Subject: Robot waiter for our restaurants

Hello,

We fit out family restaurants and want to offer them a robot waiter: a figure with a head, arms and a tray, on a wheeled base that follows magnetic tape. It takes dishes from the kitchen to the table, speaks to the guests, and they help themselves. It has to look like a character, because that is half of why owners buy it. We expect to sell 60 a year.

It carries 10 kg on our standard steel tray, 536 x 345 mm over the rim and 20 mm deep, which staff lift off for washing. Soup is served, so the loaded tray must stay within 1 degree of level. Its rim should be 750 to 950 mm above the floor.

It travels at 1 m/s on tiled floors with ramps up to 1:12, and must also stand safely on those ramps. It must turn round in a 1.3 m aisle, be no wider than 700 mm and no taller than 1,550 mm, and weigh no more than 65 kg, so that two people can load it into a van. One charge must last 6 hours at full load. Our fitters lay 30 mm tape, with 125 kHz tags at the tables.

From full speed it must stop within 0.5 m when somebody steps in its way. The emergency stop must work without software. Staff must be able to push the robot aside after a stop, or when it has shut down on a low battery. Spilt soup must not reach the electronics. One person must be able to change the batteries at the restaurant with hand tools.

We need to buy at about 6,000 euros each. I assume you have the usual workshop and suppliers: machining, moulding, casting, printing, sheet metal, laminating, plastics forming, welding, painting and electronics.

Regards,
Purchasing

# The design

**What the restaurant asks of the machine**

I allow 61 kg for the robot, so 71 kg or 697 N loaded. A 1:12 ramp pulls back with 697 / 12 = 58 N. On two 150 mm wheels that is 2.2 N m each, plus about 0.5 N m for rolling. One metre a second is 127 rpm at the wheel.

The tray hangs in front of the figure. Half of payload and tray, with its rail, puts 62 N on each arm, 363 mm ahead of the shoulder: 22.5 N m. It acts all day and must not tilt the soup.

**Turning in the aisle**

The far corner of the tray sets the turning circle. With driven wheels near the middle of the base it lies 574 mm from the turning centre, so the robot needs 1.15 m. Driven wheels at the rear castors would need 1.62 m, and fail. I therefore put two driven wheels at mid-length and a castor at each corner. The robot steers by the difference of the wheel speeds.

The castors also set the width of the base. On one 524 mm wide, which would save some 4 kg, a sideways shove of some 90 N at the shoulders could tip the robot once its castors had swivelled inward (557 N x 0.156 m / 0.987 m = 88 N). The base is therefore 666 mm wide and its castors stand 71 mm further out on each side, for 598 N x 0.227 m / 0.987 m = 138 N. The bumper is 642 mm wide and the obstacle sensor's field 730 mm, to match.

Six wheels on a stiff base have a known fault. At the foot of a 1:12 ramp the middle wheels would hang 10.8 mm clear. Each drive therefore swings on a pivot 100 mm ahead of its axle and travels 14.5 mm each way. The spring gives 1.32 N/mm x 40 mm = 53 N. Over the levers of 160 and 100 mm, and with the drive's own weight, that makes about 125 N at the tyre, and some 88 N at the foot of a ramp. There each wheel must push 36 N at most, with rolling, which asks for a friction of about 0.4. The pivot is only 36 mm above the floor, so thrust adds just 0.36 of itself to the tyre's load.

**The drive**

A bought 24 V, 100 W motor gives 0.32 N m at 3,000 rpm. Through a 20:1 planetary gearhead, less about a fifth for losses, that is 5 N m rated at the wheel, against the 2.7 needed, and 150 rpm against 127. Its spring-applied 0.5 N m brake holds 10 N m at the wheel.

The gearhead should carry torque only. A 15 mm axle takes its shaft in a keyed socket and runs in two 6002 bearings in a turned aluminium housing. The housing reaches into the wheel, so the tyre's centre is 10.5 mm from the outer bearing's. With half of the loaded weight and the peak thrust on one wheel, that bearing sees about 560 N, which is little for a 6002.

The swing bracket is 5 mm S355, laser-cut and folded. It turns on a 12 mm pin of C45 steel in plain bushes. Two dowels in each pivot bracket set the wheel's toe.

**A steel skeleton inside a light figure**

Moving arms would need shoulder motors that hold 22.5 N m for six hours, and guests serve themselves. The arms are fixed.

I could hang them on the body shell. Then 3 mm ABS would carry that moment day and night, and creep would tilt the tray. Instead, a welded mast of 20 mm square tube stands on the chassis and carries the arms, free of the body shell. Each arm hides a bent 25 x 2 mm tube. Under load the tubes tilt the tray by about 0.3 degrees, and the tangs that join them to the mast by about 0.1. A 20 x 2 tube would double the first figure.

Each 20 x 10 mm tang enters the shoulder bar with room all round. Two M8 bolts draw it against the bar's rear wall, so that one face sets the level. The arm's sleeve passes the torso with at least 9.5 mm of room, closed by soft foam, so mast and shell need not line up closely.

The chassis is one 4 mm steel sheet folded down on four sides. At the axle the drives' cut-out leaves little more than the side flanges, 73 mm deep. With all 697 N at mid-span of the 520 mm castor base they see 91 N m, or about 13 MPa. Two 20 mm tubes, welded across the sheet ahead of the mast and behind it, stiffen it under the mast's feet.

**Shells for 60 a year**

Moulds for a base 732 mm long, a torso and a head would take hundreds of euros from each robot's price. Laminating needs no such tools but takes hours of handwork for each shell. I vacuum form the large skins in ABS: base, torso halves, straps, bands and helmet dome. The torso's tool has about twice the area of its mouth, so 6 mm sheet leaves a mean wall of 3. Smaller shapes with hooks, bosses and ribs are sintered in PA12, and those that show are painted with the rest.

Forming asks for draft and round edges: the skirt leans 3 degrees and its shoulder has a 13 mm radius. The deep base varies in wall, so its covers are screwed on and take their faces from a formed base.

**Batteries as counterweight**

Six hours at an average of 65 W is 390 Wh. Two 12 V, 20 Ah lead-acid batteries hold 480 Wh. Lithium would save several kilograms but costs more, and here the weight is useful. The batteries sit 457 mm behind the front castors' contacts and hold the tail down with 12 kg x 9.81 x 0.457 = 54 N m. A 10 kg load at the tray's front edge lifts it with 28 N m.

**Stopping without software**

One contact of the stop button, the bumper and the tail's switch edge lie in series with the drive relay's coil; the button's other contact lies in the main relay's. When the drive relay drops, a braking resistor loads the drivers and the brakes close. A push button on the back lifts the brakes while it is held. It is fed from ahead of the main switch and needs no logic.

A bought 3D distance sensor in the nose watches the way ahead. The rubber bumper covers what lies below its view, at creep speed.

No sensor looks behind, and the tail swings out sideways in a turn. A second switch edge, 12 mm proud, therefore runs across the back of the base and along both its sides, and the controller never drives the robot backwards. It also turns it at 0.3 rad/s at most. The tail's corners, 0.49 m from the turning centre, then move at 0.15 m/s, the creep speed, and need some 9 mm to stop; whether the edge yields that far after switching is to be worked out. The tray's front corners swing at 0.17 m/s unseen, and still need a guard.

**Soup, cables and boards**

The controller lies under the nose panel. A wall 10 mm high round its opening sends spills past it and down the nose. Power modules hang under an aluminium deck.

Each drive's leads loop to a plug on the chassis, so they follow the swing and let the drive down for service. One loom climbs the mast through a plug to the screen, stop button, brake release, speaker and eyes. Motors, wheels, castors, batteries, drivers, sensors and tray are bought.

**Building and repairing it**

Chassis, castors and drives come first, then the deck and mast. The bonded torso is screwed to the base shell, and both are lowered over the mast onto four dowels. Then come the tail's switch edge, arms, nose panel, helmet, back panel, batteries, hatch and tray.

The batteries slide out behind four hatch screws and a stop. A drive drops out from below after one circlip, its pin and one screw.

**Check against the brief**

- Tray: met; it lies loose between clips with 2 to 3 mm of play. The arm tubes see 22.5 N m / 770 mm3 = 29 MPa; the tangs' welds are to be calculated. Rim at 844 mm, with 106 to spare for the height that tilting rails add: met.
- Level within 1 degree at 10 kg: about 0.4 calculated for tubes and tangs with the load centred, to which mast and chassis plate add. All 10 kg at one side puts 111 N on one arm, for some 0.7; the full sum is due before the test on a level floor. On a 1:12 ramp it is missed, as the fixed tray leans 4.8 degrees with the robot. The rails must tilt on a cross pivot, driven by a self-locking actuator with a tilt sensor, both sealed against soup; its mass, price and pace at the foot of a ramp are to be worked out.
- Speed: 1 m/s, met on the level; missed on ramps, where the sensor's near field allows only 0.15. A field and braking for 1 m/s there must be found, or the buyer asked. Ramp: 5 N m against 2.7 to climb and 10 against 2.2 to hold, met on torque; grip to be tested.
- Turning: 1.15 m, met. Width 690 mm over the switch edge and height 1,400 mm: met.
- Mass: 61 kg estimated, which leaves 4 kg for the tray's levelling, larger batteries and any ballast; to be weighed.
- Six hours: 81% of the nominal charge, a 20-hour rating. At this rate new batteries give about 85% and aged ones too little, so larger ones are needed; to be tested.
- Stop within 0.5 m: 0.39 m expected, which takes a friction of about 0.4 even without delays; wet tiles and the sensor's delay must be added to the sum; to be tested.
- Emergency stop without software: met while the drive relay opens; if it welds, the precharge resistor can hold the brakes open, so the button must cut that path too. Pushing after a stop or a low-battery shutdown: provided for, as the brakes lift from 18 V and the cut-out is at 21; the effort, with the braking resistor damping the motors, is to be tested.
- Tape, tags and speech: provided for by track sensor, tag reader and voice board; to be tested.
- Spills: to be tested. Battery change: met.
- Price: not costed, which is due before release. Formed and printed shells, fixed arms, lead-acid batteries and bought drives serve it.

Weak spots, of which the first two stay open: the screws under the spring rods are 13.6 mm above the floor, which leaves about 3 mm on a ramp's crest, and need lower heads. A sideways shove of some 140 N at the shoulders can still tip the robot once its castors have swivelled inward. A tipping test, on a ramp too, must show whether it needs low ballast too, within the 65 kg. The controller's plugs are within reach, but its two rear screws lie under the shell. Drives and power modules need the robot on trestles.

The model below still has the fixed tray, which can spill hot soup on a ramp. That, the tipping test and the open points above hold up its release.

design.py (build123d, millimetres) builds the pieces and their assembly, and ends with product, the parts list, where each made piece names the folder of its shop programs. Its other words: bodies: what moves as one, the first standing still; joins: how the copies of a body hold; joints: a tree, each at 0 in the pose drawn; stops: copies that meet at the end of a range; couples: gears, screws, belts and cables; rolls: how it runs on the floor; springs: their two ends; cables: drawn only; order: each copy with the way it comes from, and how far; show: about six seconds of the product at work; along: threaded on before the wire is fixed; carries: the load of its use; yearly: how many are made in a year; spec: the ratings, loads, sizes and flows of such a product; drives: what moves each axis; tools: tool points with their payload; unit: two parts of one bought reducer or screw; tolerances: datums, sizes and fits that matter, by piece. Part 1 of 4:

FILE: design.py
"""Restaurant waiter robot: a fixed figure with a tray, on a two-wheel base that follows magnetic tape. It faces -y; its left is +x."""

import functools
import math

from build123d import *


UP = (Align.CENTER, Align.CENTER, Align.MIN)
DOWN = (Align.CENTER, Align.CENTER, Align.MAX)
WALL = 3  # formed shells
THIN = 2  # sintered covers, straps, band and visor
BOND = 0.1  # glue line
TORSO_BOND, SEAM = 0.15, 0.4  # under what laps the torso; between its halves, and between the yokes
DRAFT = 2.5  # of the sculpted halves at their seam
CORNERS = [(-1, -1), (1, -1), (-1, 1), (1, 1)]

# Base shell
BASE_HALF, BASE_FRONT, BASE_REAR = 333, -346, 386  # skirt at its lower edge
SKIRT_LOW, SKIRT_TOP, SKIRT_DRAFT, SKIRT_CORNER, SKIRT_EDGE = 30, 88, 3, 30, 13  # the hot sheet needs a round shoulder
LEDGE = 6  # the wedge stands this far inside the skirt
SIDE_LEAN, NOSE_LEAN, SLOPE = 13, 20, 14  # SLOPE: of the deck, the neck and the helmet's floor
DECK_HEIGHT = 331  # at y = 0
TAIL_ARC = [(377, SKIRT_TOP), (354, 245), (300, 420)]  # y, z
WEDGE_ROUND, NOSE_ROUND, TAIL_ROUND = 24, 32, 88
TROUGH_DEPTH, TROUGH_HALF, TROUGH_END, TROUGH_CORNER = 12, 84, -138, 30  # the deck dips round the nose panel; sizes of its floor, along the deck
TROUGH_LEAN, TROUGH_ROUNDS = 60, (15, 50)  # its banks, and their blends into floor and deck
PANEL_HALF, PANEL_RISE, PANEL_START = 79, 19, -130  # nose panel
WINDOW, WINDOW_Z = (76, 48), 201  # the obstacle sensor's own black front
NOSE_OPENING, UPSTAND = (66, -255, -150), (5, 10)  # over the controller: half width, front and rear y; width and height of the wall round it
TONGUE, TONGUE_Y, PANEL_SLIDE = (20, 4, 8), -160, 9  # the panel's tongue: width, stem, toe
NOSE_SCREW_PITCH, NOSE_SCREW_SEAT = 60, 10.5  # black screws, sunk in the black window
HATCH_RISE, HATCH_ROUND, HATCH_START = (17, 13), 116, 224  # tail panel, as wide as the nose panel; its rise over deck and tail
HATCH_LAP = (112, 92, 338, 2.6)  # its flat rim: half width, lower and upper z, height

# Sculpted bodies. A row is a ring: front y, z; rear y, z; half width; fullness in front and behind (2 is an ellipse); how far the chin juts.
TORSO = [(-95, 280, 215, 357, 167, 3.1, 2.2, 0), (-98, 420, 217, 480, 170, 3.1, 2.2, 0), (-106, 620, 222, 650, 176, 3.1, 2.2, 0), (-115, 800, 230, 810, 184, 3, 2.3, 0),
         (-121, 900, 236, 915, 191, 2.8, 2.3, 0), (-121, 965, 233, 990, 194, 2.6, 2.4, 0), (-115, 1012, 217, 1046, 191, 2.4, 2.4, 0), (-105, 1046, 188, 1083, 170, 2.3, 2.4, 0),
         (-88, 1070, 148, 1109, 135, 2.2, 2.3, 0), (-62, 1087, 110, 1124, 100, 2.2, 2.2, 0), (-22, 1105, 68, 1126, 52, 2, 2, 0), (13, 1116, 33, 1121, 12, 2, 2, 0)]
NECK = [(-113, 1024, 141, 1090, 114, 2.1, 2.3, 0), (-105, 1066, 140, 1127, 111, 2.1, 2.3, 0), (-89, 1098, 139, 1155, 108, 2.1, 2.3, 0), (-76, 1132, 136, 1185, 104, 2.1, 2.3, 0)]
HELMET = [(-92, 1106, 112, 1157, 86, 2.1, 2.3, 4), (-114, 1120, 135, 1183, 110, 2.1, 2.3, 10), (-122, 1138, 145, 1212, 123, 2.1, 2.3, 13), (-122, 1160, 148, 1272, 132, 2.1, 2.3, 9),
          (-120, 1177, 145, 1328, 136, 2.1, 2.3, 2), (-117, 1185, 141, 1343, 135, 2.1, 2.3, 0), (-115, 1192, 133, 1349, 131, 2.1, 2.3, 0), (-113, 1212, 122, 1360, 127, 2.2, 2.2, 0),
          (-101, 1272, 100, 1377, 116, 2.3, 2.1, 0), (-86, 1334, 73, 1390, 89, 2.2, 2, 0), (-62, 1367, 53, 1396, 63, 2, 2, 0), (-29, 1389, 32, 1400, 34, 2, 2, 0), (-6, 1397, 12, 1400, 10, 2, 2, 0)]
CHIN_HALF, CHIN_BLEND = 32, 34
CHIN_GUARD, CHIN_RISE = [(41, 1124), (66, 1174), (104, 1200), (126, 1234)], 2.5  # raised facet under the crease: x, z of its edge
# The arm's rows lie about its own plane, which toes in about the shoulder.
ARM_X, ARM_Y, TOE_IN = 252, 45, 4.5
UPPER_ARM = [(-29, 832, 73, 810, 47, 2.3, 2.3, 0), (-19, 900, 90, 884, 50, 2.3, 2.3, 0), (-11, 955, 100, 945, 52, 2.3, 2.3, 0), (-8, 996, 99, 990, 50, 2.3, 2.3, 0),
             (5, 1024, 85, 1020, 40, 2.2, 2.2, 0), (24, 1038, 66, 1036, 22, 2, 2, 0), (38, 1041, 52, 1041, 8, 2, 2, 0)]
FOREARM = [(-255, 813, -255, 747, 35, 2.3, 2.3, 0), (-150, 818, -150, 744, 41, 2.3, 2.3, 0), (-68, 828, -52, 744, 45, 2.3, 2.3, 0), (-47, 832, 18, 746, 46, 2.3, 2.3, 0), (-36, 836, 56, 764, 46, 2.3, 2.3, 0),
           (-29, 843, 71, 800, 46, 2.3, 2.3, 0), (-24, 858, 77, 837, 47, 2.3, 2.3, 0)]
HAND = [(-372, 808, -372, 798, 10, 2, 2, 0), (-367, 813, -367, 789, 25, 2.6, 2.2, 0), (-351, 815, -351, 776, 37, 3, 2.3, 0), (-320, 815, -320, 764, 41, 3, 2.3, 0), (-285, 814, -285, 760, 37, 2.8, 2.3, 0), (-252, 811, -252, 758, 29, 2.3, 2.3, 0)]
SHOULDER_Z, ELBOW_Y, FOREARM_Z, TUBE_END = 987, 22, 790, -338  # axis of the arm tube
ARM_WALL, ARM_RIB = 2.2, 3
UPPER_RIBS, FOREARM_RIBS = (860, 920), (-70, -236)  # z; y
UPPER_DOWELS, FOREARM_DOWELS = [(-5, 861.5), (75, 921.5)], [(-68.5, 760), (-234.5, 762)]  # y, z; they locate half on half
CAP_AT, CAP_D, CAP_X, CAP_DOME = (18, 801), 62, 54, 18  # elbow cap
WRIST_Y, CUFF_D, CUFF_LENGTH, CUFF_Z = -245, 68, 18, 781
FINGER_PITCH = 18
PAD_AT, PAD_INNER, PAD_OUTER, PAD_X = (50, SHOULDER_Z), 64, 87, 234  # shoulder pad
HORN_GAP, HORN_ARC, HORN_START = 126, 100, 1011  # its horns run out to points: their gap; radius and upper z of their fall to the torso
VISOR_UPPER = [(-76, 1335), (8, 1324), (64, 1301)]  # opening, seen from VISOR_VIEW off the front: across, z
VISOR_LOWER = [(64, 1301), (12, 1262), (-30, 1235), (-60, 1220), (-96, 1212)]
VISOR_VIEW, VISOR_TIP = 50, 4.2
VISOR_BLANK = (260, 140, 108)
STRAP_HALF, STRAP_TOP, BAND_HEIGHT, BAND_END = 55, 500, 88, 178  # measured on the deck and square to it
BACK_STRAP_TOP = 312
TORSO_TOP, BIB_RISE = 738, 3  # TORSO_TOP: above the deck
ARM_HOLE, ARM_HOLE_Y, ARM_SLEEVE, SLEEVE_X = 68, 51, (24.5, 22.5, 2.5), 180  # the sleeve's half axes, wall and inner end. It has 9.5 of room all round; mast and shell may stray 6 from each other
COLLAR_X, COLLAR_T = 185, 10  # a soft ring fills that room
YOKE = [(STRAP_HALF, 790), (59, 850), (70, 938), (93, 1012), (126, 1062), (136, 1100), (136, 1150)]  # x, z
BIB = [(0, 976), (50, 992), (88, 1026), (117, 1064), (128, 1100), (128, 1150)]
PEG_D, PEG_PLAY, YOKE_PEG_X, YOKE_PEG_Z, YOKE_PEG_RISE = 12, 0.3, 25, (1035, 1075), (18, 45)  # pegs of the front and the back yoke
PAD_DOWEL_TURNS, PAD_DOWEL_OUT, DOWEL_BOSS = (-5, 185), 5, 11  # dowels of the shoulder pads
YOKE_T, YOKE_SEAM, YOKE_HOLE = 2.6, 20, (96, 102)  # thickness; y; half axes
RING_T, RING_LIP, RING_PLAY = 6, 14, 0.4  # waist ring
SKIRT_PAD, PAD_T, INSERT_PAD = (30, 36), 10, (18, 6)  # bonded ABS pads

# Tray
TRAY, TRAY_DEPTH, TRAY_RIM, TRAY_FLARE, TRAY_T = (536, 345), 20, 12, 30, 0.8
TRAY_Y, TRAY_Z = -318, 823
RAIL_T, RAIL_X, RAIL_END, RAIL_EAR = 5, (191, 240), 140, 13
RAIL_CLIP, CLIP_X, TRAY_PLAY = 19, (202, 226), (3, 2)  # TRAY_PLAY: to each side, and fore and aft
RAIL_SCREWS = (-200, -322)  # along the arm

# Chassis
CHASSIS_Z, CHASSIS_T, CHASSIS_HALF, CHASSIS_Y = 100, 4, 303, (-290, 330)
CHASSIS_TOP = CHASSIS_Z + CHASSIS_T
FLANGE_LOW, SIDE_FLANGE_Y = 31, (-199, 232)  # the castors swivel past the side flanges' ends
NOSE_FLANGE_Y, NOSE_FLANGE_W, TAIL_FLANGE_W = -322, 562, 322
SKIRT_SCREW_Z, SKIRT_SCREW_Y, SKIRT_SCREW_X, SKIRT_HOLE = 56, (-182, 198), 70, 8
DOWEL, SKIRT_DOWEL, DOWEL_SLIP = (6, 12), (0, -17), 0.05  # ISO 2338; SKIRT_DOWEL: its place under a skirt screw
SERVICE_OPENING, CROSS_MEMBER, CROSS_MEMBER_Y = (206, -276, -117), 598, (-102, 153)  # under the deck: width, front and rear y; one tube runs ahead of the mast's front feet, the other under the chassis behind its rear feet
AXLE_Y, AXLE_Z, TRACK, WHEEL_D, WHEEL_W = 24, 75, 400, 150, 40
CASTOR_X, CASTOR_Y, CASTOR_ROW = 257, 20, 260  # so far out that a shove at the shoulders doesn't tip it easily
CASTORS = [(sx * CASTOR_X, CASTOR_Y + sy * CASTOR_ROW) for sx, sy in CORNERS]
CASTOR_D, CASTOR_W, CASTOR_TRAIL, CASTOR_PLATE, CASTOR_HOLES = 75, 25, 30, (77, 67, 2.5), (61.5, 51.5)
CASTOR_SCREWS = [(x + sx * CASTOR_HOLES[0] / 2, y + sy * CASTOR_HOLES[1] / 2) for x, y in CASTORS for sx, sy in CORNERS]

# Drive, measured along the axle from the middle of the robot
ENCODER_X, BRAKE_X, MOTOR_X, GEAR_X, GEAR_FACE = 2, 9, 34, 82, 128
ENCODER_D, BRAKE_D = 44, 46
GEAR_SQUARE, GEAR_PILOT, GEAR_PILOT_LENGTH, GEAR_CIRCLE, GEAR_RATIO = 80, 50, 8, 70, 20
GEAR_SHAFT, GEAR_SHAFT_END, GEAR_KEY = 12, 156, 4
GEAR_SCREWS = [(sx * GEAR_CIRCLE / 8**0.5, sy * GEAR_CIRCLE / 8**0.5) for sx, sy in CORNERS]
SWING_T, SWING_ARM, SWING_WIDTH, SWING_NECK, SWING_BELLY, SWING_BEND = 5, 100, 65, 32, 26, 7.5
PIVOT_Y, PIVOT_Z = AXLE_Y - SWING_ARM, 36  # low, so that the drive's thrust adds only 0.36 of itself to the wheel's load
AXLE_RISE = AXLE_Z - PIVOT_Z
PIN_D, BUSH_D, CLEVIS_T, CLEVIS_W, CLEVIS_PLAY = 12, 14, 4, 36, 0.5
CLEVIS_DOWELS = [(-24, 10), (24, 10)]  # they set the wheel's toe
HOUSING_X = GEAR_FACE + SWING_T
CLEVIS_X, CLEVIS_GAP, CLEVIS_PITCH = HOUSING_X - SWING_WIDTH / 2, SWING_WIDTH + 2 + 2 * CLEVIS_PLAY, 30
PIN_GROOVE, PIN_END = CLEVIS_GAP / 2 + CLEVIS_T + 0.5, 3
HOUSING_FLANGE, HOUSING_FLANGE_T, HOUSING_NOSE, HOUSING_LIP, LIP_BORE = 86, 10, 46, 3, 27
AXLE_D, BEARING_D, BEARING_W, BEARINGS = 15, 32, 9, (164, 185)  # bearing 6002
HUB_X, HUB_END = BEARINGS[1] + BEARING_W, 222
SOCKET_X, SOCKET_D, SOCKET_DEPTH, AXLE_END = 137, 20, 21, HUB_END - 1
KEY, KEY_X, KEY_SUNK = (20, 5), 208, 3  # DIN 6885 A 5 x 5 x 20
CLIP_GROOVE, GROOVE_X = (33.7, 1.3), BEARINGS[0] - 0.3  # DIN 472; bearings and spacer have 0.3 of room between groove and lip
SPRING_X, SPRING_Y, BUFFER_Y, SEAT_Z = 158, AXLE_Y + 60, AXLE_Y + 88, 50
SPRING_D, SPRING_WIRE, SPRING_COILS, SPRING_FREE = 28, 2, 7, 90  # 1.32 N/mm; a wheel bears 125 N (88 at the foot of a ramp), and the castors more than half of the weight
ROD_D, ROD_STUD, ROD_TOMMY, ROD_THREAD, ROD_DRILLED = 12, 15, 4, 14, 18
DROOP_Z, DROOP_WASHER, BUFFER_D, BUFFER_H = 20, (24, 8.4, 2), 20, 20  # the wheel falls and rises 14.5; foot and crest of a 1:12 ramp ask 10.8
DRIVE_SOCKETS, DRIVE_SOCKET, DRIVE_LUGS, DRIVE_PLUG = [(35, -45), (-35, -45)], (30, 14, 14), 42, (26, 12, 14)

# Deck, sensors and batteries
PILLAR_D, PILLAR_H, PILLAR_THREAD, PILLAR_DRILLED = 16, 100, 18, 22
PILLARS = [(sx * 118, -190 + sy * 60) for sx, sy in CORNERS]
DECK_T, DECK_W, DECK_Y = 3, 280, (-262, -76)
DECK_LOW = CHASSIS_TOP + PILLAR_H  # the power modules hang here, and the boards stand on top
DECK_TOP = DECK_LOW + DECK_T
RISER, BUSHING_HOLE, BUSHING_BORE = (0, -140), 25, 22
DRIVERS, DRIVER_LUGS = [(62, -128), (-62, -128)], 62
MAIN_RELAY, RELAY, RELAY_LUGS = (-76, -232), (-76, -196), 42
STRIP, STRIP_LUGS, CONVERTER, CONVERTER_LUGS = (-8, -188), 50, (64, -238), 64
RESISTOR, PRECHARGE, RESISTOR_LUGS = (-10, -243), (-10, -224), 38
TAP_FUSES, TAP_FUSE_BODY = (64, -199), (44, 24, 22)
OBSTACLE_HEAD, OBSTACLE_BARREL, OBSTACLE_HOLE, GASKET_D = 10, (34, 20), 36, 47  # the sensor's flat head, and the barrel that passes the nose
BOARD_T, BOARD_CORNER, STANDOFF_D, STANDOFF_H = 1.6, 3, 4.2, 10
CONTROLLER, CONTROLLER_AT = (130, 86), (0, -209)
VOICE, VOICE_AT = (70, 56), (70, -118)
EYE_BOARD, EYE_HOLES, EYE_Y, EYE_Z, EYE_PITCH = (128, 46), (36, 34), -44, 1268, 92
CONTROLLER_PLUGS = {"supply": (-50, 36), "stop": (-36, 36), "bumper": (-22, 36), "relays": (-8, 36), "screen": (8, 36), "eyes": (26, 36), "tag": (43, 36), "track": (58, 8), "voice": (58, -22),
                    "left driver": (43, -36), "right driver": (23, -36), "obstacle": (5, -36), "charge": (-9, -36), "left brake": (-19, -36), "right brake": (-29, -36), "bus": (-40, -36), "battery": (-50, -36)}
VOICE_PLUGS = {"controller": (-28, 0), "speaker": (12, 21)}
EYE_PLUG = (0, -14)
SENSOR_Z, SENSOR_BRACKET, SENSOR_FOOT, LIGHT_T = 45, (210, -238, -158), 26, 2
SENSOR_FEET = [(sx * 120, sum(SENSOR_BRACKET[1:]) / 2 + sy * 28) for sx, sy in CORNERS]
TRACK_BAR, TRACK_Y, TRACK_LUGS = (140, 30, 20), AXLE_Y - 200, 90
TAG_READER, TAG_Y, TAG_LUGS = (80, 44, 16), -216, 56
BUMPER, BUMPER_Z, BUMPER_LUGS = (642, 36, 12), 22, 380
EDGE_Z, EDGE_OUT, EDGE_FRONT, EDGE_LEAD, EDGE_LINK = (32, 46), 12, -310, (-130, 40), 150  # the tail's switch edge, under the skirt's screws; y and z where its lead goes in on the right, and how far to the right it reaches the bumper
BATTERY, BATTERY_X, BATTERY_Y = (77, 181, 167), 38.5, 247.5
POST_PITCH, POST_Y = 44, 80  # terminals
CRADLE_T, CRADLE_W, CRADLE_LIP, BATTERY_STRAP_W, BATTERY_STRAP_Y = 1.5, 236, 22, 40, 270
BATTERY_STOP, STOP_PAD, STRAP_PAD, FOAM_T, FOAM_GAP = (140, 19, 32), (136, 22), (36, 24), 5, 3.5  # the pads are squeezed to FOAM_GAP
BATTERY_STOP_Y, BATTERY_STOP_SCREWS = BATTERY_Y + BATTERY[1] / 2 + FOAM_GAP, (100, 12)
CRADLE_SCREWS = [(sx * 102, BATTERY_Y + sy * 70) for sx, sy in CORNERS]
BATTERY_Z = CHASSIS_TOP + CRADLE_T
BATTERY_STRAP_TOP, BATTERY_STRAP_SCREW, FUSE_LUGS = BATTERY_Z + BATTERY[2] + FOAM_GAP + LIGHT_T, 102, 56
LUG_T, FUSE_RISE = 2, 4  # lugs of the modules on the deck, and of those on the battery strap
CHARGE_X, CHARGE_BODY, CHARGE_LUGS, HATCH_PLUG = 70, (18, 16, 12), 28, (14, 12, 12)  # blocking diode and hatch connector, left and right of the fuses
DRIVER, RELAY_BODY, STRIP_BODY, CONVERTER_BODY, RESISTOR_BODY, FUSE_BODY = (50, 96, 32), (28, 28, 32), (40, 22, 16), (54, 40, 20), (28, 16, 14), (44, 32, 22)
HATCH_NOTCHES = [(196, 333, 199), (161, 350, CHASSIS_TOP)]  # the opening's wide and narrow part: width, front edge y, sill z
HATCH_LINTEL, HATCH_FRAME, HATCH_FRAME_T = 323, (116, 112, 346), 7  # z; half width, lower and upper z
HATCH_SCREWS = [(side * x, z) for x, z in ((94, 160), (60, 336)) for side in (-1, 1)]
SWITCH_AT, SOCKET_AT = (-BATTERY_X, 298), (BATTERY_X, 298)  # x, z

# Mast and arm frame
POST, POST_WALL, MAST, VENT = 20, 1.5, 180, (3, 0, 45)  # VENT: diameter and place of the hole for welding
FOOT_X, FOOT_W, FOOT_T, FOOT_SCREW = (-15, 75), 30, 8, 60  # outward from a post's axis
MAST_SCREWS = [(sx * (MAST / 2 + FOOT_SCREW), ARM_Y + sy * MAST / 2) for sx, sy in CORNERS]
BAR, BAR_WALL, BAR_LENGTH, BAR_BOLTS = 31.75, 3.175, 230, (30, 80)  # 1 1/4 x 1/8 in square tube
MAST_LOW, MAST_MID, MAST_TOP = CHASSIS_TOP + FOOT_T, 540, SHOULDER_Z - BAR / 2
TUBE_D, TUBE_WALL, TUBE_BEND, TUBE_START = 25, 2, 50, BAR_LENGTH / 2 + 0.5
TANG, TANG_X = (20, 10), (15, 175)  # flat bar, welded behind the tube
TANG_Y = ARM_Y + (TUBE_D + TANG[1]) / 2
BAR_Y = TANG_Y + TANG[1] / 2 + BAR_WALL - BAR / 2  # the tangs lie against the bar's rear wall
CORE_D, CORE_RISE, FOREARM_CORE = 20, 0.45, 154  # the core lies against the top of the tube's bore
LOOM_Z, LOOM_BODY, LOOM_PLUG, LOOM_TIE = 850, (20, 20, 30), 14, (4.8, 1.2)
NECK_HOLE, NECK_BOSS, FLOOR_OPENING, SPIGOT = 30, 9, (138, 124, -14), 4
HELMET_SLIDE, HOOK, HOOKS = 8, (12, 5, 7), [(-80, -30), (80, -30)]  # the helmet slides back onto its hooks: width, stem, toe
NAPE_TAB, NAPE_Y, NAPE_SEAT, NAPE_SCREWS = (56, 10, 18), 94, 9, [(-18, -11), (18, -11)]  # and is screwed through the nape
EYE_BRACKET_W, EYE_FOOT, EYE_SCREWS = 52, -90, [(-14, -80), (14, -80)]
DECK_OPENING = (246, 218, 25)
WAIST_SCREWS = [(-141, 100), (141, 100), (-141, 10), (141, 10)]
BACK_OPENING, BACK_Z, BACK_Y, BACK_LAP = (192, 266, 14), 872, 198, 14
BACK_NOTCH = [(199.5, BACK_Z - BACK_OPENING[1] / 2 - 2), (211, 910), (209, BACK_Z + BACK_OPENING[1] / 2 + 3)]  # y, z; it clears the panel's corners
PANEL_SCREW_X, PANEL_SCREW_Z, PANEL_EAR, EAR_SEAT, PANEL_RIB = 110, (760, 984), 24, 3, (27, 857, 14)  # PANEL_RIB: x and z of the ribs beside the stop button, and their height
SCREEN, SCREEN_Z, SCREEN_HOLES, PANEL_BOSS = (164, 100), 928, (150, 112), 9
SPEAKER_AT, SPEAKER_HOLES, STOP_AT, RELEASE_AT = (-22, 807), 63, (52, 807), (-75, 807)  # x, z
SPEAKER_D = 78

# Standard parts: head diameter and height, key
BUTTON_HEADS = {3: (5.7, 1.65, 2), 4: (7.6, 2.2, 2.5), 5: (9.5, 2.75, 3), 6: (10.5, 3.3, 4), 8: (14, 4.4, 5)}  # ISO 7380
CAP_HEADS = {6: (10, 6, 5)}  # ISO 4762
LOCK_NUTS = {4: (7, 3.2, 5), 8: (13, 6.8, 9.2)}  # ISO 10511: flats, height of the hexagon and in all
WELD_NUTS = {5: (10, 4, 7, 0.7), 6: (11, 5, 8, 0.75), 8: (14, 6.5, 10.5, 1.15)}  # DIN 929: flats, height, hole, pilot
SKIRT_WASHER = (15, 5.3, 2)  # DIN 7349
CLINCH_NUT = (7.9, 2, 5.4, 0.9)  # M4: diameter and height of its body and of its shank
INSERT, SMALL_INSERT = (5, 6, 6), (4, 5, 6)  # thread, outside, length; drawn without their knurl
STOP_THREAD, STOP_TRAVEL, SOCKET_THREAD, SWITCH_HOLE, SWITCH_TIP = 22, 5, 16, 23, 10

# Brake release, a 16 mm panel push button
RELEASE_BARREL = 16  # barrel thread, major diameter
RELEASE_HEAD = 18  # head diameter
RELEASE_HEAD_H = 2  # head height
RELEASE_BUTTON = 12  # button diameter
RELEASE_RAISE = 0.3  # how far the button stands above the head
RELEASE_TRAVEL = 2.5  # button travel
RELEASE_THREAD_L = 15  # threaded length behind the panel's front
RELEASE_DEPTH = 26  # depth behind the panel's front, without the tabs
RELEASE_TABS = [[-4.0, 0], [0, 0], [4.0, 0]]  # tabs' places, x and y
RELEASE_TAB_L = 7  # tab length
RELEASE_NUT = 18  # nut across flats
RELEASE_PANEL = 2  # panel thickness for which the nut is drawn
RELEASE_RING = []  # diameter of the light ring, on lit sizes

# Frames
DECK = Plane(Location((0, 0, DECK_HEIGHT), (SLOPE, 0, 0)))
TROUGH = DECK.offset(-TROUGH_DEPTH)
NECK_TOP = Plane(Location((0, 30, 1151), (SLOPE, 0, 0)))
VISOR_FRAME = Plane(Location((0, -8, 1266), (28, 0, 0)))
CREASE = Plane(Location((0, 12, 1264), (31.5, 0, 0)))  # of the helmet
ELBOW_CUT = Plane(Location((0, 25, 832), (-12, 0, 0)))
BACK = Plane((0, BACK_Y, 0), (-1, 0, 0), (0, 1, 0))  # floor of the back panel's pocket, seen from behind
NOSE_BED, TAIL_BED, CHEST_BED, NAPE_BED = (Location((0, y, z), (angle, 0, 0)) for y, z, angle in [(-230, 200, 45), (330, 250, 117), (-70, 980, 64), (130, 1080, -20)])  # so that each lies flat in the printer


def ring_point(row, turn):
    """A point on the +x half of a ring; turn runs from 0 in front to pi behind."""
    fy, fz, ry, rz, half, front, rear, jut = row
    c, s = math.cos(turn), math.sin(turn)
    n = (front * (1 + c) + rear * (1 - c)) / 2
    r = (abs(c) ** n + abs(s) ** n) ** (-1 / n)
    x, reach = half * r * s, Vector(0, fy - ry, fz - rz) / 2
    lean = math.tan(math.radians(DRAFT)) * x / reach.length
    chin = min(max((CHIN_HALF + CHIN_BLEND - x) / CHIN_BLEND, 0), 1) * (c > 0)
    return Vector(x, (fy + ry) / 2 - jut * chin**2 * (3 - 2 * chin), (fz + rz) / 2) + reach * (r * c * (1 - lean))


def row_at(rows, place):
    """The ring at a place between rows (1.5 lies midway from the second to the third), on curves that never overshoot."""
    steps = [max(math.dist(a[:2], b[:2]), math.dist(a[2:4], b[2:4]), abs(a[4] - b[4])) for a, b in zip(rows, rows[1:])]
    rates = [[(v - u) / h for u, v in zip(a, b)] for a, b, h in zip(rows, rows[1:], steps)]
    slopes = [rates[0], *([2 * p * q / (p + q) if p * q > 0 else 0 for p, q in zip(a, b)] for a, b in zip(rates, rates[1:])), rates[-1]]
    k = min(max(int(place), 0), len(steps) - 1)
    t, h = place - k, steps[k]
    return [(1 + 2 * t) * (1 - t) ** 2 * a + t * (1 - t) ** 2 * h * p + t * t * (3 - 2 * t) * b + t * t * (t - 1) * h * q for a, b, p, q in zip(rows[k], rows[k + 1], slopes[k], slopes[k + 1])]


def rings(rows, inset):
    """The rings of a sculpted body, as points, moved inward square to its surface by inset."""
    places = []
    for k, (a, b) in enumerate(zip(rows, rows[1:])):
        count = min(max(round(max(math.dist(a[:2], b[:2]), math.dist(a[2:4], b[2:4])) / 16), 3), 6)
        places += [k + i / count for i in range(count)]
    count, step, out = 32 if rows[0][7] else 18, 1e-3, []
    for place in [*places, len(rows) - 1]:
        before, here, after = (row_at(rows, place + d) for d in (-step, 0, step))
        points = []
        for turn in (math.pi * (i + 0.5) / count for i in range(count)):
            outward = (ring_point(here, turn + step) - ring_point(here, turn - step)).cross(ring_point(after, turn) - ring_point(before, turn))
            points.append(ring_point(here, turn) - outward.normalized() * inset)
        if place in (0, len(rows) - 1):  # the end rings stay flat
            normal = Vector(0, here[3] - here[1], here[0] - here[2]).normalized()
            level = sum(p.dot(normal) for p in points) / count
            points = [p + normal * (level - p.dot(normal)) for p in points]
        whole = points + [Vector(-p.X, p.Y, p.Z) for p in reversed(points)]
        out.append(whole[count * 5 // 3:] + whole[:count * 5 // 3])
    return out


def skin(rows, inset=0, frame=Plane.XY):
    """The smooth solid through the rows, in the coordinates of frame."""
    sections = [[frame.to_local_coords(p) for p in ring] for ring in rings(rows, inset)]
    return Solid.make_loft([Wire([Edge.make_spline(ring, periodic=True, parameters=list(range(len(ring) + 1)))]) for ring in sections])


def girth(rows, frame, height, inset, arcs):
    """The body's outline at a height over frame, as a flat face bounded by arcs."""
    half = []
    for i in range(2 * arcs + 1):
        low, high = 0, len(rows) - 4
        for _ in range(24):
            point = frame.to_local_coords(ring_point(row_at(rows, (low + high) / 2), math.pi * i / (2 * arcs)))
            low, high = ((low + high) / 2, high) if point.Z < height else (low, (low + high) / 2)
        half.append(Vector(point.X, point.Y))
    middle = (half[0] + half[-1]) / 2
    half = [p - (p - middle).normalized() * inset for p in half]
    points = half + [Vector(-p.X, p.Y) for p in half[-2::-1]]
    return Face(Wire([Edge.make_three_point_arc(*points[k:k + 3]) for k in range(0, 4 * arcs, 2)]))


def tan(angle):
    return math.tan(math.radians(angle))


def cos(angle):
    return math.cos(math.radians(angle))


def sin(angle):
    return math.sin(math.radians(angle))


def span(x, y, z):
    """A block between two values on each axis."""
    return Solid.make_box(x[1] - x[0], y[1] - y[0], z[1] - z[0], Plane((x[0], y[0], z[0])))


def pegs(frame, spots, d, low=-50, high=50):
    """Cylinders square to frame, for bosses and holes."""
    return [Solid.make_cylinder(d / 2, high - low, Plane(frame.from_local_coords((x, y, low)), frame.x_dir, frame.z_dir)) for x, y in spots]


def pattern(pitch, at=(0, 0)):
    """Four places round at."""
    return [(at[0] + sx * pitch[0] / 2, at[1] + sy * pitch[1] / 2) for sx, sy in CORNERS]


def pair(pitch, at=(0, 0)):
    """Two places along x, round at."""
    return [(at[0] - pitch / 2, at[1]), (at[0] + pitch / 2, at[1])]


def folded(path, t, inner=None):
    """Section of sheet whose middle follows path, bent at an inner radius of one thickness unless another is given."""
    points = [Vector(p) for p in path]
    ways = [(b - a).normalized() for a, b in zip(points, points[1:])]
    sides, radii = ([], []), []
    for point, a, b in zip(points, [ways[0], *ways], [*ways, ways[-1]]):
        across = Vector(-a.Y - b.Y, a.X + b.X) * (t / 2 / (1 + a.dot(b)))
        for side, way in zip(sides, (1, -1)):
            side.append(point + across * way)
            if abs(a.cross(b).Z) > 0.01:
                radii.append((side[-1], (inner or t) + (0 if a.cross(b).Z * way > 0 else t)))
    face = Face(Wire.make_polygon(sides[1] + sides[0][::-1]))
    for corner, radius in radii:
        face = face.fillet_2d(radius, [face.vertices().sort_by_distance(corner)[0]])
    return face


def hook(frame, size, top, gap):
    """A stem that hangs from top on frame, with a toe toward +y whose upper face lies gap under frame; the toe has a lead-in."""
    width, stem, toe = size
    with BuildPart() as part:
        with BuildSketch(Plane.YZ):
            Polygon((-stem, top), (-stem, -gap - 3), (toe, -gap - 3), (toe, -gap - 1), (toe - 3, -gap), (0, -gap), (0, top), align=None)
        extrude(amount=width / 2, both=True)
    return frame.location * part.part


def turned(profile):
    """A solid of revolution about z, from radius and height."""
    with BuildPart() as part:
        with BuildSketch(Plane.XZ):
            with BuildLine():
                Polyline(*profile, close=True)
            make_face()
        revolve(axis=Axis.Z)
    return part.part


def laid_on(bed, piece):
    """The piece in the coordinates of bed."""
    with BuildPart() as part:
        add(piece.solid().transform_shape(Matrix(bed.inverse().wrapped.Transformation())))
    return part.part


def mirrored(piece):
    with BuildPart() as part:
        add(piece)
        mirror(about=Plane.YZ, mode=Mode.REPLACE)
    return part.part


# ---- Base shell and what it carries


def skirt_in(z, depth=0):
    """How far a face that lies depth under the skirt's outside stands in from its lower edge."""
    return (z - SKIRT_LOW) * tan(SKIRT_DRAFT) + depth / cos(SKIRT_DRAFT)


NOSE = Plane((0, BASE_FRONT + skirt_in(SKIRT_TOP) + LEDGE + (WINDOW_Z - SKIRT_TOP) * tan(NOSE_LEAN), WINDOW_Z), (1, 0, 0), (0, -cos(NOSE_LEAN), sin(NOSE_LEAN)))
WINDOW_FACE = Plane(NOSE.location * Location((0, -1, 13), (3.5, 0, 0)))  # the nose panel thins toward the skirt
SKIRT_SEATS = [Plane((s * (BASE_HALF - skirt_in(SKIRT_SCREW_Z)), y, SKIRT_SCREW_Z), (0, s, 0), (s * cos(SKIRT_DRAFT), 0, sin(SKIRT_DRAFT))) for s in (1, -1) for y in SKIRT_SCREW_Y]
SKIRT_SEATS += [Plane((s * SKIRT_SCREW_X, BASE_REAR - skirt_in(SKIRT_SCREW_Z), SKIRT_SCREW_Z), (-1, 0, 0), (0, cos(SKIRT_DRAFT), sin(SKIRT_DRAFT))) for s in (1, -1)]
TAIL = Edge.make_three_point_arc(*[(0, y, z) for y, z in TAIL_ARC])


def side_view(nose, deck, tail, rounds, low):
    """The wedge from the side, above low: nose is the plane of its front, deck and tail say how far those faces stand out."""
    with BuildSketch() as view:
        with Locations((TAIL.arc_center.Y, TAIL.arc_center.Z)):
            Circle(TAIL.radius + tail)
        ends = [nose.from_local_coords((0, reach, 0)) for reach in (-300, 300)]
        Polygon((ends[0].Y, ends[0].Z), (600, ends[0].Z), (600, ends[1].Z), (ends[1].Y, ends[1].Z), align=None, mode=Mode.INTERSECT)
        Polygon((-600, low), (600, low), *[(y, DECK_HEIGHT + deck / cos(SLOPE) + y * tan(SLOPE)) for y in (600, -600)], align=None, mode=Mode.INTERSECT)
        for k, radius in zip((0, -1), rounds):
            if radius:
                fillet(view.vertices().filter_by(lambda v: v.Y > low + 1).sort_by(Axis.X)[k], radius)
    return view.sketch


def trough(inset):
    """What the trough takes out of the deck; it runs out through the nose."""
    grow = inset * tan(45 - TROUGH_LEAN / 2)
    with BuildPart() as part:
        with BuildSketch(TROUGH.offset(-inset)):
            with Locations((0, TROUGH_END + grow)):
                RectangleRounded(2 * (TROUGH_HALF + grow), 300, TROUGH_CORNER + grow, align=(Align.CENTER, Align.MAX))
        extrude(amount=2 * TROUGH_DEPTH, taper=-TROUGH_LEAN)
        fillet(part.faces().sort_by(Axis(DECK.origin, DECK.z_dir))[0].edges(), TROUGH_ROUNDS[0] + inset)
    return part.part


@functools.cache
def wedge(inset, dipped=True):
    """The base above its skirt, inset under the outside; dipped: with its trough."""
    low = SKIRT_TOP - 9
    half = lambda z: BASE_HALF - skirt_in(SKIRT_TOP) - LEDGE - inset / cos(SIDE_LEAN) - (z - SKIRT_TOP) * tan(SIDE_LEAN)
    lies_on = lambda edge, plane: abs(plane.to_local_coords(edge.center()).Z + inset) < 1e-3
    with BuildPart() as part:
        with BuildSketch(Plane.YZ):
            add(side_view(NOSE.offset(-inset), -inset, -inset, (0, TAIL_ROUND - inset), low))
        extrude(amount=400, both=True)
        if dipped:
            add(trough(inset), mode=Mode.SUBTRACT)
            fillet([e for e in part.edges() if lies_on(e, DECK) and not lies_on(e, NOSE) and abs(e.center().X) < 200 and e.center().Y < 0], TROUGH_ROUNDS[1] - inset)
        fillet([e for e in part.edges() if lies_on(e, NOSE) and e.center().Z > WINDOW_Z], NOSE_ROUND - inset)
        with BuildSketch(Plane.XZ):
            Polygon((-half(0), 0), (half(0), 0), (half(500), 500), (-half(500), 500), align=None)
        extrude(amount=500, both=True, mode=Mode.INTERSECT)
        fillet([e for e in part.edges() if abs(abs(e.center().X) - half(e.center().Z)) < 1e-3 and e.center().Z > low + 1], WEDGE_ROUND - inset)
    return part.part


@functools.cache
def base_body(inset, low):
    with BuildPart() as part:
        with BuildSketch(Plane.XY.offset(low)):
            with Locations((0, (BASE_FRONT + BASE_REAR) / 2)):
                RectangleRounded(2 * (BASE_HALF - skirt_in(low, inset)), BASE_REAR - BASE_FRONT - 2 * skirt_in(low, inset), SKIRT_CORNER - skirt_in(low, inset))
        extrude(amount=SKIRT_TOP - inset - low, taper=SKIRT_DRAFT)
        fillet(part.faces().sort_by(Axis.Z)[-1].edges(), SKIRT_EDGE - inset)
        add(wedge(inset))
    return part.part


def seat_on(body, x, z):
    """The plane that touches the tail of body at x, z."""
    point, normal = max(body.find_intersection_points(Axis((x, 500, z), (0, -1, 0))), key=lambda hit: hit[0].Y)
    return Plane(point, (-1, 0, 0), normal)


@functools.cache
def hatch_seats():
    return [seat_on(wedge(0), x, z) for x, z in HATCH_SCREWS]


def hatch_notch(width, front):
    """A part of the opening in the tail, from above."""
    with BuildSketch() as notch:
        with Locations((0, front)):
            RectangleRounded(width, BASE_REAR + 1 - front, 10.5, align=(Align.CENTER, Align.MIN))
    return notch.sketch


def nose_opening(half, front, rear):
    """The outline of the opening under the nose panel, round at its rear."""
    with BuildSketch() as opening:
        with BuildLine():
            Polyline((-half, rear - half), (-half, front), (half, front), (half, rear - half))
            ThreePointArc((half, rear - half), (0, rear), (-half, rear - half))
        make_face()
        fillet(opening.vertices().group_by(Axis.Y)[0], 10.5)
    return opening.sketch


WAIST_HOLES, NOSE_SCREWS = [(x, y / cos(SLOPE)) for x, y in WAIST_SCREWS], pair(NOSE_SCREW_PITCH)


def make_base_shell():
    """So deep a draw needs a raised tool, and its wall varies; its printed covers are screwed on, and take their faces from the first formed base"""
    with BuildPart() as shell:
        add(base_body(0, SKIRT_LOW))
        add(base_body(WALL, SKIRT_LOW - 5), mode=Mode.SUBTRACT)
        with BuildSketch(Plane.XY.offset(280)):  # the mast passes here
            with Locations((0, ARM_Y)):
                RectangleRounded(*DECK_OPENING)
        extrude(amount=200, mode=Mode.SUBTRACT)
        with BuildSketch(Plane.XY.offset(240)):  # the controller is reached here
            add(nose_opening(*NOSE_OPENING))
        extrude(amount=100, mode=Mode.SUBTRACT)
        for width, front, sill in HATCH_NOTCHES:  # the batteries slide out here
            with BuildSketch(Plane.XY.offset(sill)):
                add(hatch_notch(width, front))
            extrude(amount=300, mode=Mode.SUBTRACT)
        add(pegs(DECK, WAIST_HOLES, 5.5, -10, 10), mode=Mode.SUBTRACT)
        add(pegs(NOSE, [(0, 0)], OBSTACLE_HOLE, -10, 10) + pegs(NOSE, NOSE_SCREWS, 4.5, -10, 10), mode=Mode.SUBTRACT)
        add(pegs(Plane.YZ, [EDGE_LEAD], 8, -BASE_HALF - 5, 40 - BASE_HALF), mode=Mode.SUBTRACT)  # the switch edge covers this hole
        add([pegs(seat, [(0, 0)], d, -8, 8)[0] for d, seats in ((SKIRT_HOLE, SKIRT_SEATS), (6, hatch_seats())) for seat in seats], mode=Mode.SUBTRACT)
    return shell.part


def make_tail_edge():
    """A rubber switch edge, bonded along both sides of the skirt and across its back. Its lead is pushed in through skirt and chassis first"""
    middle, length = (0, (BASE_FRONT + BASE_REAR) / 2), BASE_REAR - BASE_FRONT
    with BuildPart() as edge:
        with BuildSketch(Plane.XY.offset(EDGE_Z[0])):
            with Locations(middle):
                RectangleRounded(2 * (BASE_HALF + EDGE_OUT), length + 2 * EDGE_OUT, SKIRT_CORNER + EDGE_OUT)
        extrude(amount=EDGE_Z[1] - EDGE_Z[0])
        fillet(edge.faces().filter_by(Axis.Z).edges(), 5)
        with BuildSketch(Plane.XY.offset(SKIRT_LOW)):  # the skirt
            with Locations(middle):
                RectangleRounded(2 * (BASE_HALF + BOND), length + 2 * BOND, SKIRT_CORNER + BOND)
        extrude(amount=30, taper=SKIRT_DRAFT, mode=Mode.SUBTRACT)
        add(span((-400, 400), (-400, EDGE_FRONT), (0, 100)), mode=Mode.SUBTRACT)
    return edge.part


def make_upstand():
    """Solvent-welded round the opening, inside the nose panel. What is spilt and creeps under the panel runs round it and on down the nose"""
    (half, *ends), (width, height) = NOSE_OPENING, UPSTAND
    opening = nose_opening(half, *[(y - TROUGH.origin.Y) / cos(SLOPE) for y in ends])
    with BuildPart() as upstand:
        with BuildSketch():
            add(opening)
            offset(amount=width)
            add(opening, mode=Mode.SUBTRACT)
        extrude(amount=height)
    return upstand.part


def make_skirt_pad():
    """Pinned to the skirt's hole while it is bonded. Its notch lands on a dowel of the chassis, and so seats the body"""
    notch, low = DOWEL[0] + 1, SKIRT_DOWEL[1] - 5
    with BuildPart() as pad:
        with BuildSketch():
            with Locations((0, low)):
                RectangleRounded(*SKIRT_PAD, 4, align=(Align.CENTER, Align.MIN))
                Polygon((-notch, 0), (notch, 0), (0, notch), align=None, mode=Mode.SUBTRACT)  # lead-in
            with Locations((0, SKIRT_DOWEL[1] + DOWEL[0] / 2 - 10)):
                SlotOverall(20, notch, rotation=90, mode=Mode.SUBTRACT)
            Circle(SKIRT_HOLE / 2, mode=Mode.SUBTRACT)
        extrude(amount=-PAD_T)
    return pad.part


def make_insert_pad():
    """Bonded inside a formed shell, where a cover is screwed on"""
    with BuildPart() as pad:
        Cylinder(INSERT_PAD[0] / 2, INSERT_PAD[1], align=DOWN)
        Hole(SMALL_INSERT[1] / 2)
    return pad.part


def ridge(view, half, start, way, radius):
    """A raised panel that follows view, with a round end at y = start on the deck."""
    with BuildPart() as part:
        with BuildSketch(Plane.YZ):
            add(view)
        extrude(amount=150, both=True)
        with BuildSketch():
            with Locations((0, start + way * 300)):
                SlotOverall(600, 2 * half, rotation=90)
        extrude(amount=500, mode=Mode.INTERSECT)
        upright = [f for f in part.faces() if abs(f.normal_at().Z) < 1e-3 and (f.geom_type == GeomType.PLANE or abs(f.center().Y - start) < half)]
        low = part.part.bounding_box().min.Z
        fillet([e for f in upright for e in f.edges() if e.bounding_box().max.Z > low + 1 and (e.bounding_box().size.X > 1 or e.bounding_box().size.Y > 1)], radius)
    return part.part


def nose_ridge(inset):
    return ridge(side_view(WINDOW_FACE.offset(-inset), PANEL_RISE - TROUGH_DEPTH - inset, 0, (62 - inset, TAIL_ROUND), 40), PANEL_HALF - inset, PANEL_START - inset, -1, 17 - inset)


OBSTACLE = NOSE.offset(FOAM_GAP)  # the back of the sensor's head


def make_nose_panel():
    """A cover: its tongue slides under the deck, and the obstacle sensor's two screws hold its front. It is open below, and drains."""
    with BuildPart() as panel:
        add(nose_ridge(0))
        add(nose_ridge(THIN), mode=Mode.SUBTRACT)
        with BuildSketch(WINDOW_FACE.offset(-1)):  # pocket for the sensor
            RectangleRounded(WINDOW[0] + 6, WINDOW[1] + 6, 5)
        extrude(amount=-15)
        with BuildSketch(OBSTACLE):
            RectangleRounded(WINDOW[0] + 0.8, WINDOW[1] + 0.8, 3.4)
        extrude(amount=20, mode=Mode.SUBTRACT)
        with BuildSketch(OBSTACLE.offset(1)):  # room for the gasket, and a way for liquid past it
            Rectangle(GASKET_D + 2, WINDOW[1] + 12)
        extrude(amount=-10, mode=Mode.SUBTRACT)
        add(pegs(NOSE, NOSE_SCREWS, 4.5, -5, 15), mode=Mode.SUBTRACT)
        split(bisect_by=Plane.XY.offset(SKIRT_TOP - 1))
        add(wedge(-BOND), mode=Mode.SUBTRACT)
        add(hook(Plane(TROUGH.location * Pos(0, TONGUE_Y)), TONGUE, PANEL_RISE - 1, WALL + 0.2))
    return laid_on(NOSE_BED, panel.part)


def foam_ring(outside, bore, t):
    with BuildPart() as ring:
        Cylinder(outside / 2, t, align=DOWN)
        Hole(bore / 2)
    return ring.part


def make_sensor_gasket():
    """Closed-cell EPDM, squeezed 30% between the sensor's head and the nose"""
    return foam_ring(GASKET_D, OBSTACLE_HOLE, FOAM_T)


@functools.cache
def tail_ridge(inset):
    return ridge(side_view(NOSE, *[rise - inset for rise in HATCH_RISE], (NOSE_ROUND, HATCH_ROUND - inset), 40), PANEL_HALF - inset, HATCH_START + inset, 1, 12 - inset)


@functools.cache
def hatch_fittings():
    """Seats of the main switch and the charge socket."""
    return [seat_on(tail_ridge(0), *at).offset(-1.5) for at in (SWITCH_AT, SOCKET_AT)]


def make_tail_hatch():
    half, low, high, height = HATCH_LAP
    with BuildPart() as hatch:
        add(wedge(-height, dipped=False))
        with BuildSketch(Plane.XZ.offset(-420)):
            with Locations((0, (low + high) / 2)):
                RectangleRounded(2 * half, high - low, 12)
        extrude(amount=220, mode=Mode.INTERSECT)
        add([pegs(seat, [(0, 0)], 14, -5, 5)[0] for seat in hatch_seats()[:2]])
        add(tail_ridge(0))
        add(tail_ridge(THIN).cut(*[pegs(seat, [(0, 0)], 17, -5, 40)[0] for seat in hatch_seats()], *[pegs(seat, [(0, 0)], 36, -THIN, 10)[0] for seat in hatch_fittings()]), mode=Mode.SUBTRACT)
        split(bisect_by=Plane.XY.offset(SKIRT_TOP))
        add(wedge(-BOND), mode=Mode.SUBTRACT)
        for seat in hatch_seats():
            add(pegs(seat, [(0, 0)], 5.5, -5, 10) + pegs(seat, [(0, 0)], 11.5, 5, 45), mode=Mode.SUBTRACT)
        for seat, hole in zip(hatch_fittings(), (SWITCH_HOLE, SOCKET_THREAD + 0.2)):
            add(pegs(seat, [(0, 0)], 31, 0, 10) + pegs(seat, [(0, 0)], hole, -5, 1), mode=Mode.SUBTRACT)
    return laid_on(TAIL_BED, hatch.part)


def make_hatch_frame():
    """Bonded inside the opening; it holds the hatch's inserts"""
    half, low, high = HATCH_FRAME
    with BuildPart() as frame:
        add(wedge(WALL + BOND))
        with BuildSketch(Plane.XZ.offset(-420)):
            with Locations((0, (low + high) / 2)):
                RectangleRounded(2 * half, high - low, 12)
            for width, _, sill in HATCH_NOTCHES:
                with Locations((0, (sill + HATCH_LINTEL) / 2)):
                    RectangleRounded(width + 1, HATCH_LINTEL - sill + 1, 6, mode=Mode.SUBTRACT)
        extrude(amount=220, mode=Mode.INTERSECT)
        add(wedge(WALL + HATCH_FRAME_T), mode=Mode.SUBTRACT)
        add([pegs(seat, [(0, 0)], 6, -15, 0)[0] for seat in hatch_seats()], mode=Mode.SUBTRACT)
    return frame.part


# ---- Torso, in the deck's coordinates


@functools.cache
def torso(inset):
    return skin(TORSO, inset, DECK)


def through_back(grow, start=150):
    """The opening in the back, grown, from y = start outward."""
    with BuildPart() as part:
        with BuildSketch(Plane.XZ.offset(-start)):
            with Locations((0, BACK_Z)):
                RectangleRounded(BACK_OPENING[0] + 2 * grow, BACK_OPENING[1] + 2 * grow, BACK_OPENING[2] + grow)
        extrude(amount=-150)
    return part.part


def on_deck(shape):
    return DECK.location.inverse() * shape


def back_notch(line):
    """The opening in the back, from the side."""
    with BuildSketch() as notch:
        Polygon(*line[::-1], (250, line[0][1]), (250, line[-1][1]), align=None)
        fillet([notch.vertices().sort_by_distance((*line[k], 0))[0] for k in (0, -1)], 10.5)
    return notch.sketch


def on_torso(point, way):
    """Where the line through point along way leaves the torso, and the torso's normal there."""
    hits = (DECK.location * torso(0)).find_intersection_points(Axis(point, way))
    return max(hits, key=lambda hit: hit[0].dot(Vector(way)))


YOKE_WAYS = [(0, face * cos(rise), sin(rise)) for face, rise in zip((-1, 1), YOKE_PEG_RISE)]  # the front and the back yoke come from there


def on_pad(turn):
    """y and z on the middle of the shoulder pad."""
    middle = (PAD_INNER + PAD_OUTER) / 2
    return PAD_AT[0] + middle * cos(turn), PAD_AT[1] + middle * sin(turn)


@functools.cache
def peg_seats(side):
    """Where the pegs of front and back yoke and the dowels of the shoulder pad enter that half of the torso."""
    yokes = [Plane(on_torso((side * YOKE_PEG_X, 0, z), (0, way[1], 0))[0], z_dir=way) for z, way in zip(YOKE_PEG_Z, YOKE_WAYS)]
    return yokes + [Plane(on_torso((0, *on_pad(turn)), (side, 0, 0))[0], z_dir=(side, 0, 0)) for turn in PAD_DOWEL_TURNS]


def peg(seat):
    return seat.location * turned([(0, -5), (PEG_D / 2 - 1, -5), (PEG_D / 2, -4), (PEG_D / 2, 1.5), (0, 1.5)])


@functools.cache
def panel_seats(side):
    """Where the back panel's screws enter that half of the torso."""
    return [Plane(point, z_dir=normal) for point, normal in (on_torso((side * PANEL_SCREW_X, 0, z), (0, 1, 0)) for z in PANEL_SCREW_Z)]

def torso_holes(side):
    """Seats and diameters of the holes that are drilled in that half."""
    arm = Plane(on_torso((0, ARM_HOLE_Y, SHOULDER_Z), (side, 0, 0))[0], z_dir=(side, 0, 0))
    drilled = [(arm, ARM_HOLE), *[(seat, d + PEG_PLAY) for seat, d in zip(peg_seats(side), [PEG_D] * 2 + [DOWEL[0]] * 2)], *[(seat, 4.5) for seat in panel_seats(side)]]
    return [(Plane(on_deck(seat.location)), d) for seat, d in drilled]


@functools.cache
def make_torso_left():
    with BuildPart() as half:
        add(torso(0))
        add(span((SEAM / 2, 300), (-300, 600), (RING_T + BOND, TORSO_TOP)), mode=Mode.INTERSECT)
        add(torso(WALL), mode=Mode.SUBTRACT)
        with BuildSketch(Plane(on_deck(Plane.YZ.location))):
            add(back_notch(BACK_NOTCH))
        extrude(amount=BACK_OPENING[0], mode=Mode.SUBTRACT)
        add([pegs(seat, [(0, 0)], d, -15, 10)[0] for seat, d in torso_holes(1)], mode=Mode.SUBTRACT)
    return half.part


def make_torso_right():
    return mirrored(make_torso_left())


def make_waist_ring():
    """Screwed to the base shell; the torso's halves are bonded on it, round its lip"""
    with BuildPart() as ring:
        with BuildSketch():
            add(girth(TORSO, DECK, RING_T, 1.2, 8))
            with Locations((0, ARM_Y / cos(SLOPE))):
                RectangleRounded(DECK_OPENING[0], DECK_OPENING[1] / cos(SLOPE) + 4, DECK_OPENING[2], mode=Mode.SUBTRACT)
            with Locations(*WAIST_HOLES):
                Circle(3, mode=Mode.SUBTRACT)
        extrude(amount=RING_T)
        add((torso(WALL + RING_PLAY) & span((-300, 300), (-300, 600), (RING_T - 1, RING_T + RING_LIP))) - torso(WALL + RING_PLAY + THIN))
    return ring.part


def overlay(x, y, z):
    """A formed skin that is bonded on the torso, trimmed square."""
    with BuildPart() as part:
        add(torso(-TORSO_BOND - THIN))
        add(span(x, y, z), mode=Mode.INTERSECT)
        add(torso(-TORSO_BOND), mode=Mode.SUBTRACT)
    return part.part


def make_front_strap():
    return overlay((-STRAP_HALF, STRAP_HALF), (-300, 100), (0.3, STRAP_TOP))


def make_back_strap():
    """Laps the seam between the hatch and the back panel"""
    return overlay((-20, 20), (150, 500), (BAND_HEIGHT / 2, BACK_STRAP_TOP))


@functools.cache
def make_waist_band_left():
    """Covers the joint of torso and waist ring."""
    return overlay((STRAP_HALF + 0.4, 300), (-300, BAND_END), (0.3, BAND_HEIGHT))


def make_waist_band_right():
    return mirrored(make_waist_band_left())


def through_chest(outline, low):
    """A prism from front to back whose half outline is given; behind the neck it ends at low."""
    with BuildPart() as part:
        with BuildSketch(Plane.XZ):
            with BuildLine():
                left = [(-x, z) for x, z in outline]
                if outline[0][0]:
                    Spline(*outline)
                    Spline(*left)
                    Line(outline[0], left[0])
                else:
                    Spline(*left[:0:-1], *outline)
                Line(outline[-1], left[-1])
            make_face()
        extrude(amount=300, both=True)
        add(span((-200, 200), (60, 400), (700, low)), mode=Mode.SUBTRACT)
    return on_deck(part.part)


def yoke_hole(inset):
    """The hole under the neck, which takes its spigot"""
    with BuildPart() as part:
        with BuildSketch(Plane((0, YOKE_SEAM, SHOULDER_Z + 70))):
            Ellipse(*[half - inset for half in YOKE_HOLE])
        extrude(amount=100)
    return part.part


@functools.cache
def raised_collar():
    """The raised collar and bib round the neck, in the product's coordinates."""
    clear = BACK_Z + BACK_OPENING[1] / 2 + BACK_LAP + 1
    limits = span((-200, 200), (-300, 600), (STRAP_TOP + 0.4, TORSO_TOP + 50))
    with BuildPart() as collar:
        add(torso(-TORSO_BOND - YOKE_T))
        add(through_chest(YOKE, clear), mode=Mode.INTERSECT)
        add(torso(-TORSO_BOND - YOKE_T - BIB_RISE) & through_chest(BIB, clear + 8))
        add(limits, mode=Mode.INTERSECT)
        add(torso(-TORSO_BOND), mode=Mode.SUBTRACT)
        add(on_deck(yoke_hole(0)), mode=Mode.SUBTRACT)
    return DECK.location * collar.part


def make_front_yoke():
    """Ties the torso's halves across the chest; parted from the back yoke on the shoulders, to fit the printer"""
    with BuildPart() as yoke:
        add(raised_collar())
        split(bisect_by=Plane.XZ.offset(SEAM / 2 - YOKE_SEAM))
        add([peg(peg_seats(side)[0]) for side in (1, -1)])
    return laid_on(CHEST_BED, yoke.part)


def make_back_yoke():
    with BuildPart() as yoke:
        add(raised_collar())
        split(bisect_by=Plane.XZ.offset(-SEAM / 2 - YOKE_SEAM), keep=Keep.BOTTOM)
        add([peg(peg_seats(side)[1]) for side in (1, -1)])
    return laid_on(NAPE_BED, yoke.part)


def hood(inset):
    """The shoulder pad as a full body: a ring about the shoulder whose horns run out downward."""
    with BuildPart() as part:
        with BuildSketch(Plane.XY.offset(PAD_AT[1])) as section:
            Polygon(*[(x, PAD_AT[0] + r) for x, r in [(120, PAD_INNER + inset), (PAD_X - inset, PAD_INNER + inset), (PAD_X - inset, PAD_OUTER - 6 - inset), (200, PAD_OUTER - inset), (120, PAD_OUTER - inset)]], align=None)
            fillet(section.vertices().filter_by(lambda v: abs(v.X - 200) < 1), 80 - inset)
            fillet(section.vertices().group_by(Axis.X)[-1].sort_by(Axis.Y)[-1], 11 - inset)
            fillet(section.vertices().group_by(Axis.X)[-1].sort_by(Axis.Y)[0], 4 - inset)
        revolve(axis=Axis((0, *PAD_AT), (1, 0, 0)))
        with BuildSketch(Plane.XZ):
            with Locations((PAD_X + 1 - HORN_ARC, HORN_START)):
                Circle(HORN_ARC - inset)
                Rectangle(2 * (HORN_ARC - inset), 200, align=(Align.CENTER, Align.MIN))
        extrude(amount=200, both=True, mode=Mode.INTERSECT)
        with BuildSketch(Plane.YZ):  # between the horns
            with Locations(PAD_AT):
                Rectangle(HORN_GAP + 2 * inset, 200, align=(Align.CENTER, Align.MAX))
        extrude(amount=PAD_X + 1, mode=Mode.SUBTRACT)
    return on_deck(part.part)


@functools.cache
def make_shoulder_pad_left():
    with BuildPart() as pad:
        add(hood(0))
        add(hood(THIN) - torso(-BOND / 2 - THIN), mode=Mode.SUBTRACT)  # leaves a floor to bond it by
        vents = pegs(Plane.YZ, [on_pad(turn) for turn in (20, 90, 160)], 9, 140, 196)  # let the powder out
        add([on_deck(vent) for vent in vents], mode=Mode.SUBTRACT)
        depth = DOWEL[1] - PAD_DOWEL_OUT
        add([on_deck(pegs(seat, [(0, 0)], DOWEL_BOSS, -4, depth + THIN)[0]) for seat in peg_seats(1)[2:]])
        add([on_deck(pegs(seat, [(0, 0)], DOWEL[0] + 2 * BOND, -5, depth)[0]) for seat in peg_seats(1)[2:]], mode=Mode.SUBTRACT)
        add(torso(-BOND / 2), mode=Mode.SUBTRACT)
    return pad.part


def make_shoulder_pad_right():
    return mirrored(make_shoulder_pad_left())


TAPPING_SPOTS = pattern(SCREEN_HOLES, (0, SCREEN_Z)) + pattern((SPEAKER_HOLES, SPEAKER_HOLES), SPEAKER_AT)


def make_back_panel():
    """A pocket for screen, speaker, stop button and brake release, screwed to the torso by four ears"""
    seats, (rib_x, rib_z, rib), half = panel_seats(1) + panel_seats(-1), PANEL_RIB, BACK_OPENING[0] / 2 - 4
    with BuildPart() as panel:
        add(skin(TORSO, -TORSO_BOND - THIN))
        add(through_back(BACK_LAP, 140).fuse(*[pegs(seat, [(0, 0)], PANEL_EAR, -8, 8)[0] for seat in seats]), mode=Mode.INTERSECT)
        add([pegs(seat, [(0, 0)], 12, 1, EAR_SEAT)[0] for seat in seats])
        add(skin(TORSO, -TORSO_BOND) - through_back(-1.5, BACK_Y - THIN), mode=Mode.SUBTRACT)
        add(through_back(-1.5 - THIN, BACK_Y), mode=Mode.SUBTRACT)
        add([pegs(seat, [(0, 0)], 5, -5, 5)[0] for seat in seats], mode=Mode.SUBTRACT)
        depth = (BACK_Y - THIN - rib, BACK_Y - 1)
        add([span((-half, half), depth, (rib_z, rib_z + WALL)), span((-rib_x - WALL, -rib_x), depth, (BACK_Z - BACK_OPENING[1] / 2 + 4, rib_z + 1))])
        add(pegs(BACK, TAPPING_SPOTS, 7, -THIN - PANEL_BOSS, -1))
        add(pegs(BACK, TAPPING_SPOTS, 2.3, -20, -1.5), mode=Mode.SUBTRACT)
        with BuildSketch(BACK):
            with Locations((0, SCREEN_Z)):
                RectangleRounded(SCREEN[0] - 9, SCREEN[1] - 12, 2)
            with Locations(STOP_AT):
                Circle((STOP_THREAD + 0.3) / 2)
            with Locations(RELEASE_AT):
                Circle((RELEASE_BARREL + 0.3) / 2)
            for k in range(-4, 5):  # grille
                with Locations((SPEAKER_AT[0], SPEAKER_AT[1] + 7 * k)):
                    SlotOverall(2 * math.sqrt(33**2 - (7 * k) ** 2), 4)
        extrude(amount=-THIN, mode=Mode.SUBTRACT)
    return panel.part


# ---- Head, in the coordinates of the neck's top


def helmet(inset, frame=NECK_TOP):
    return skin(HELMET, inset, frame)


NAPE = Plane((0, NAPE_Y, 0), (-1, 0, 0), (0, 1, 0))  # where the helmet's tab meets the neck
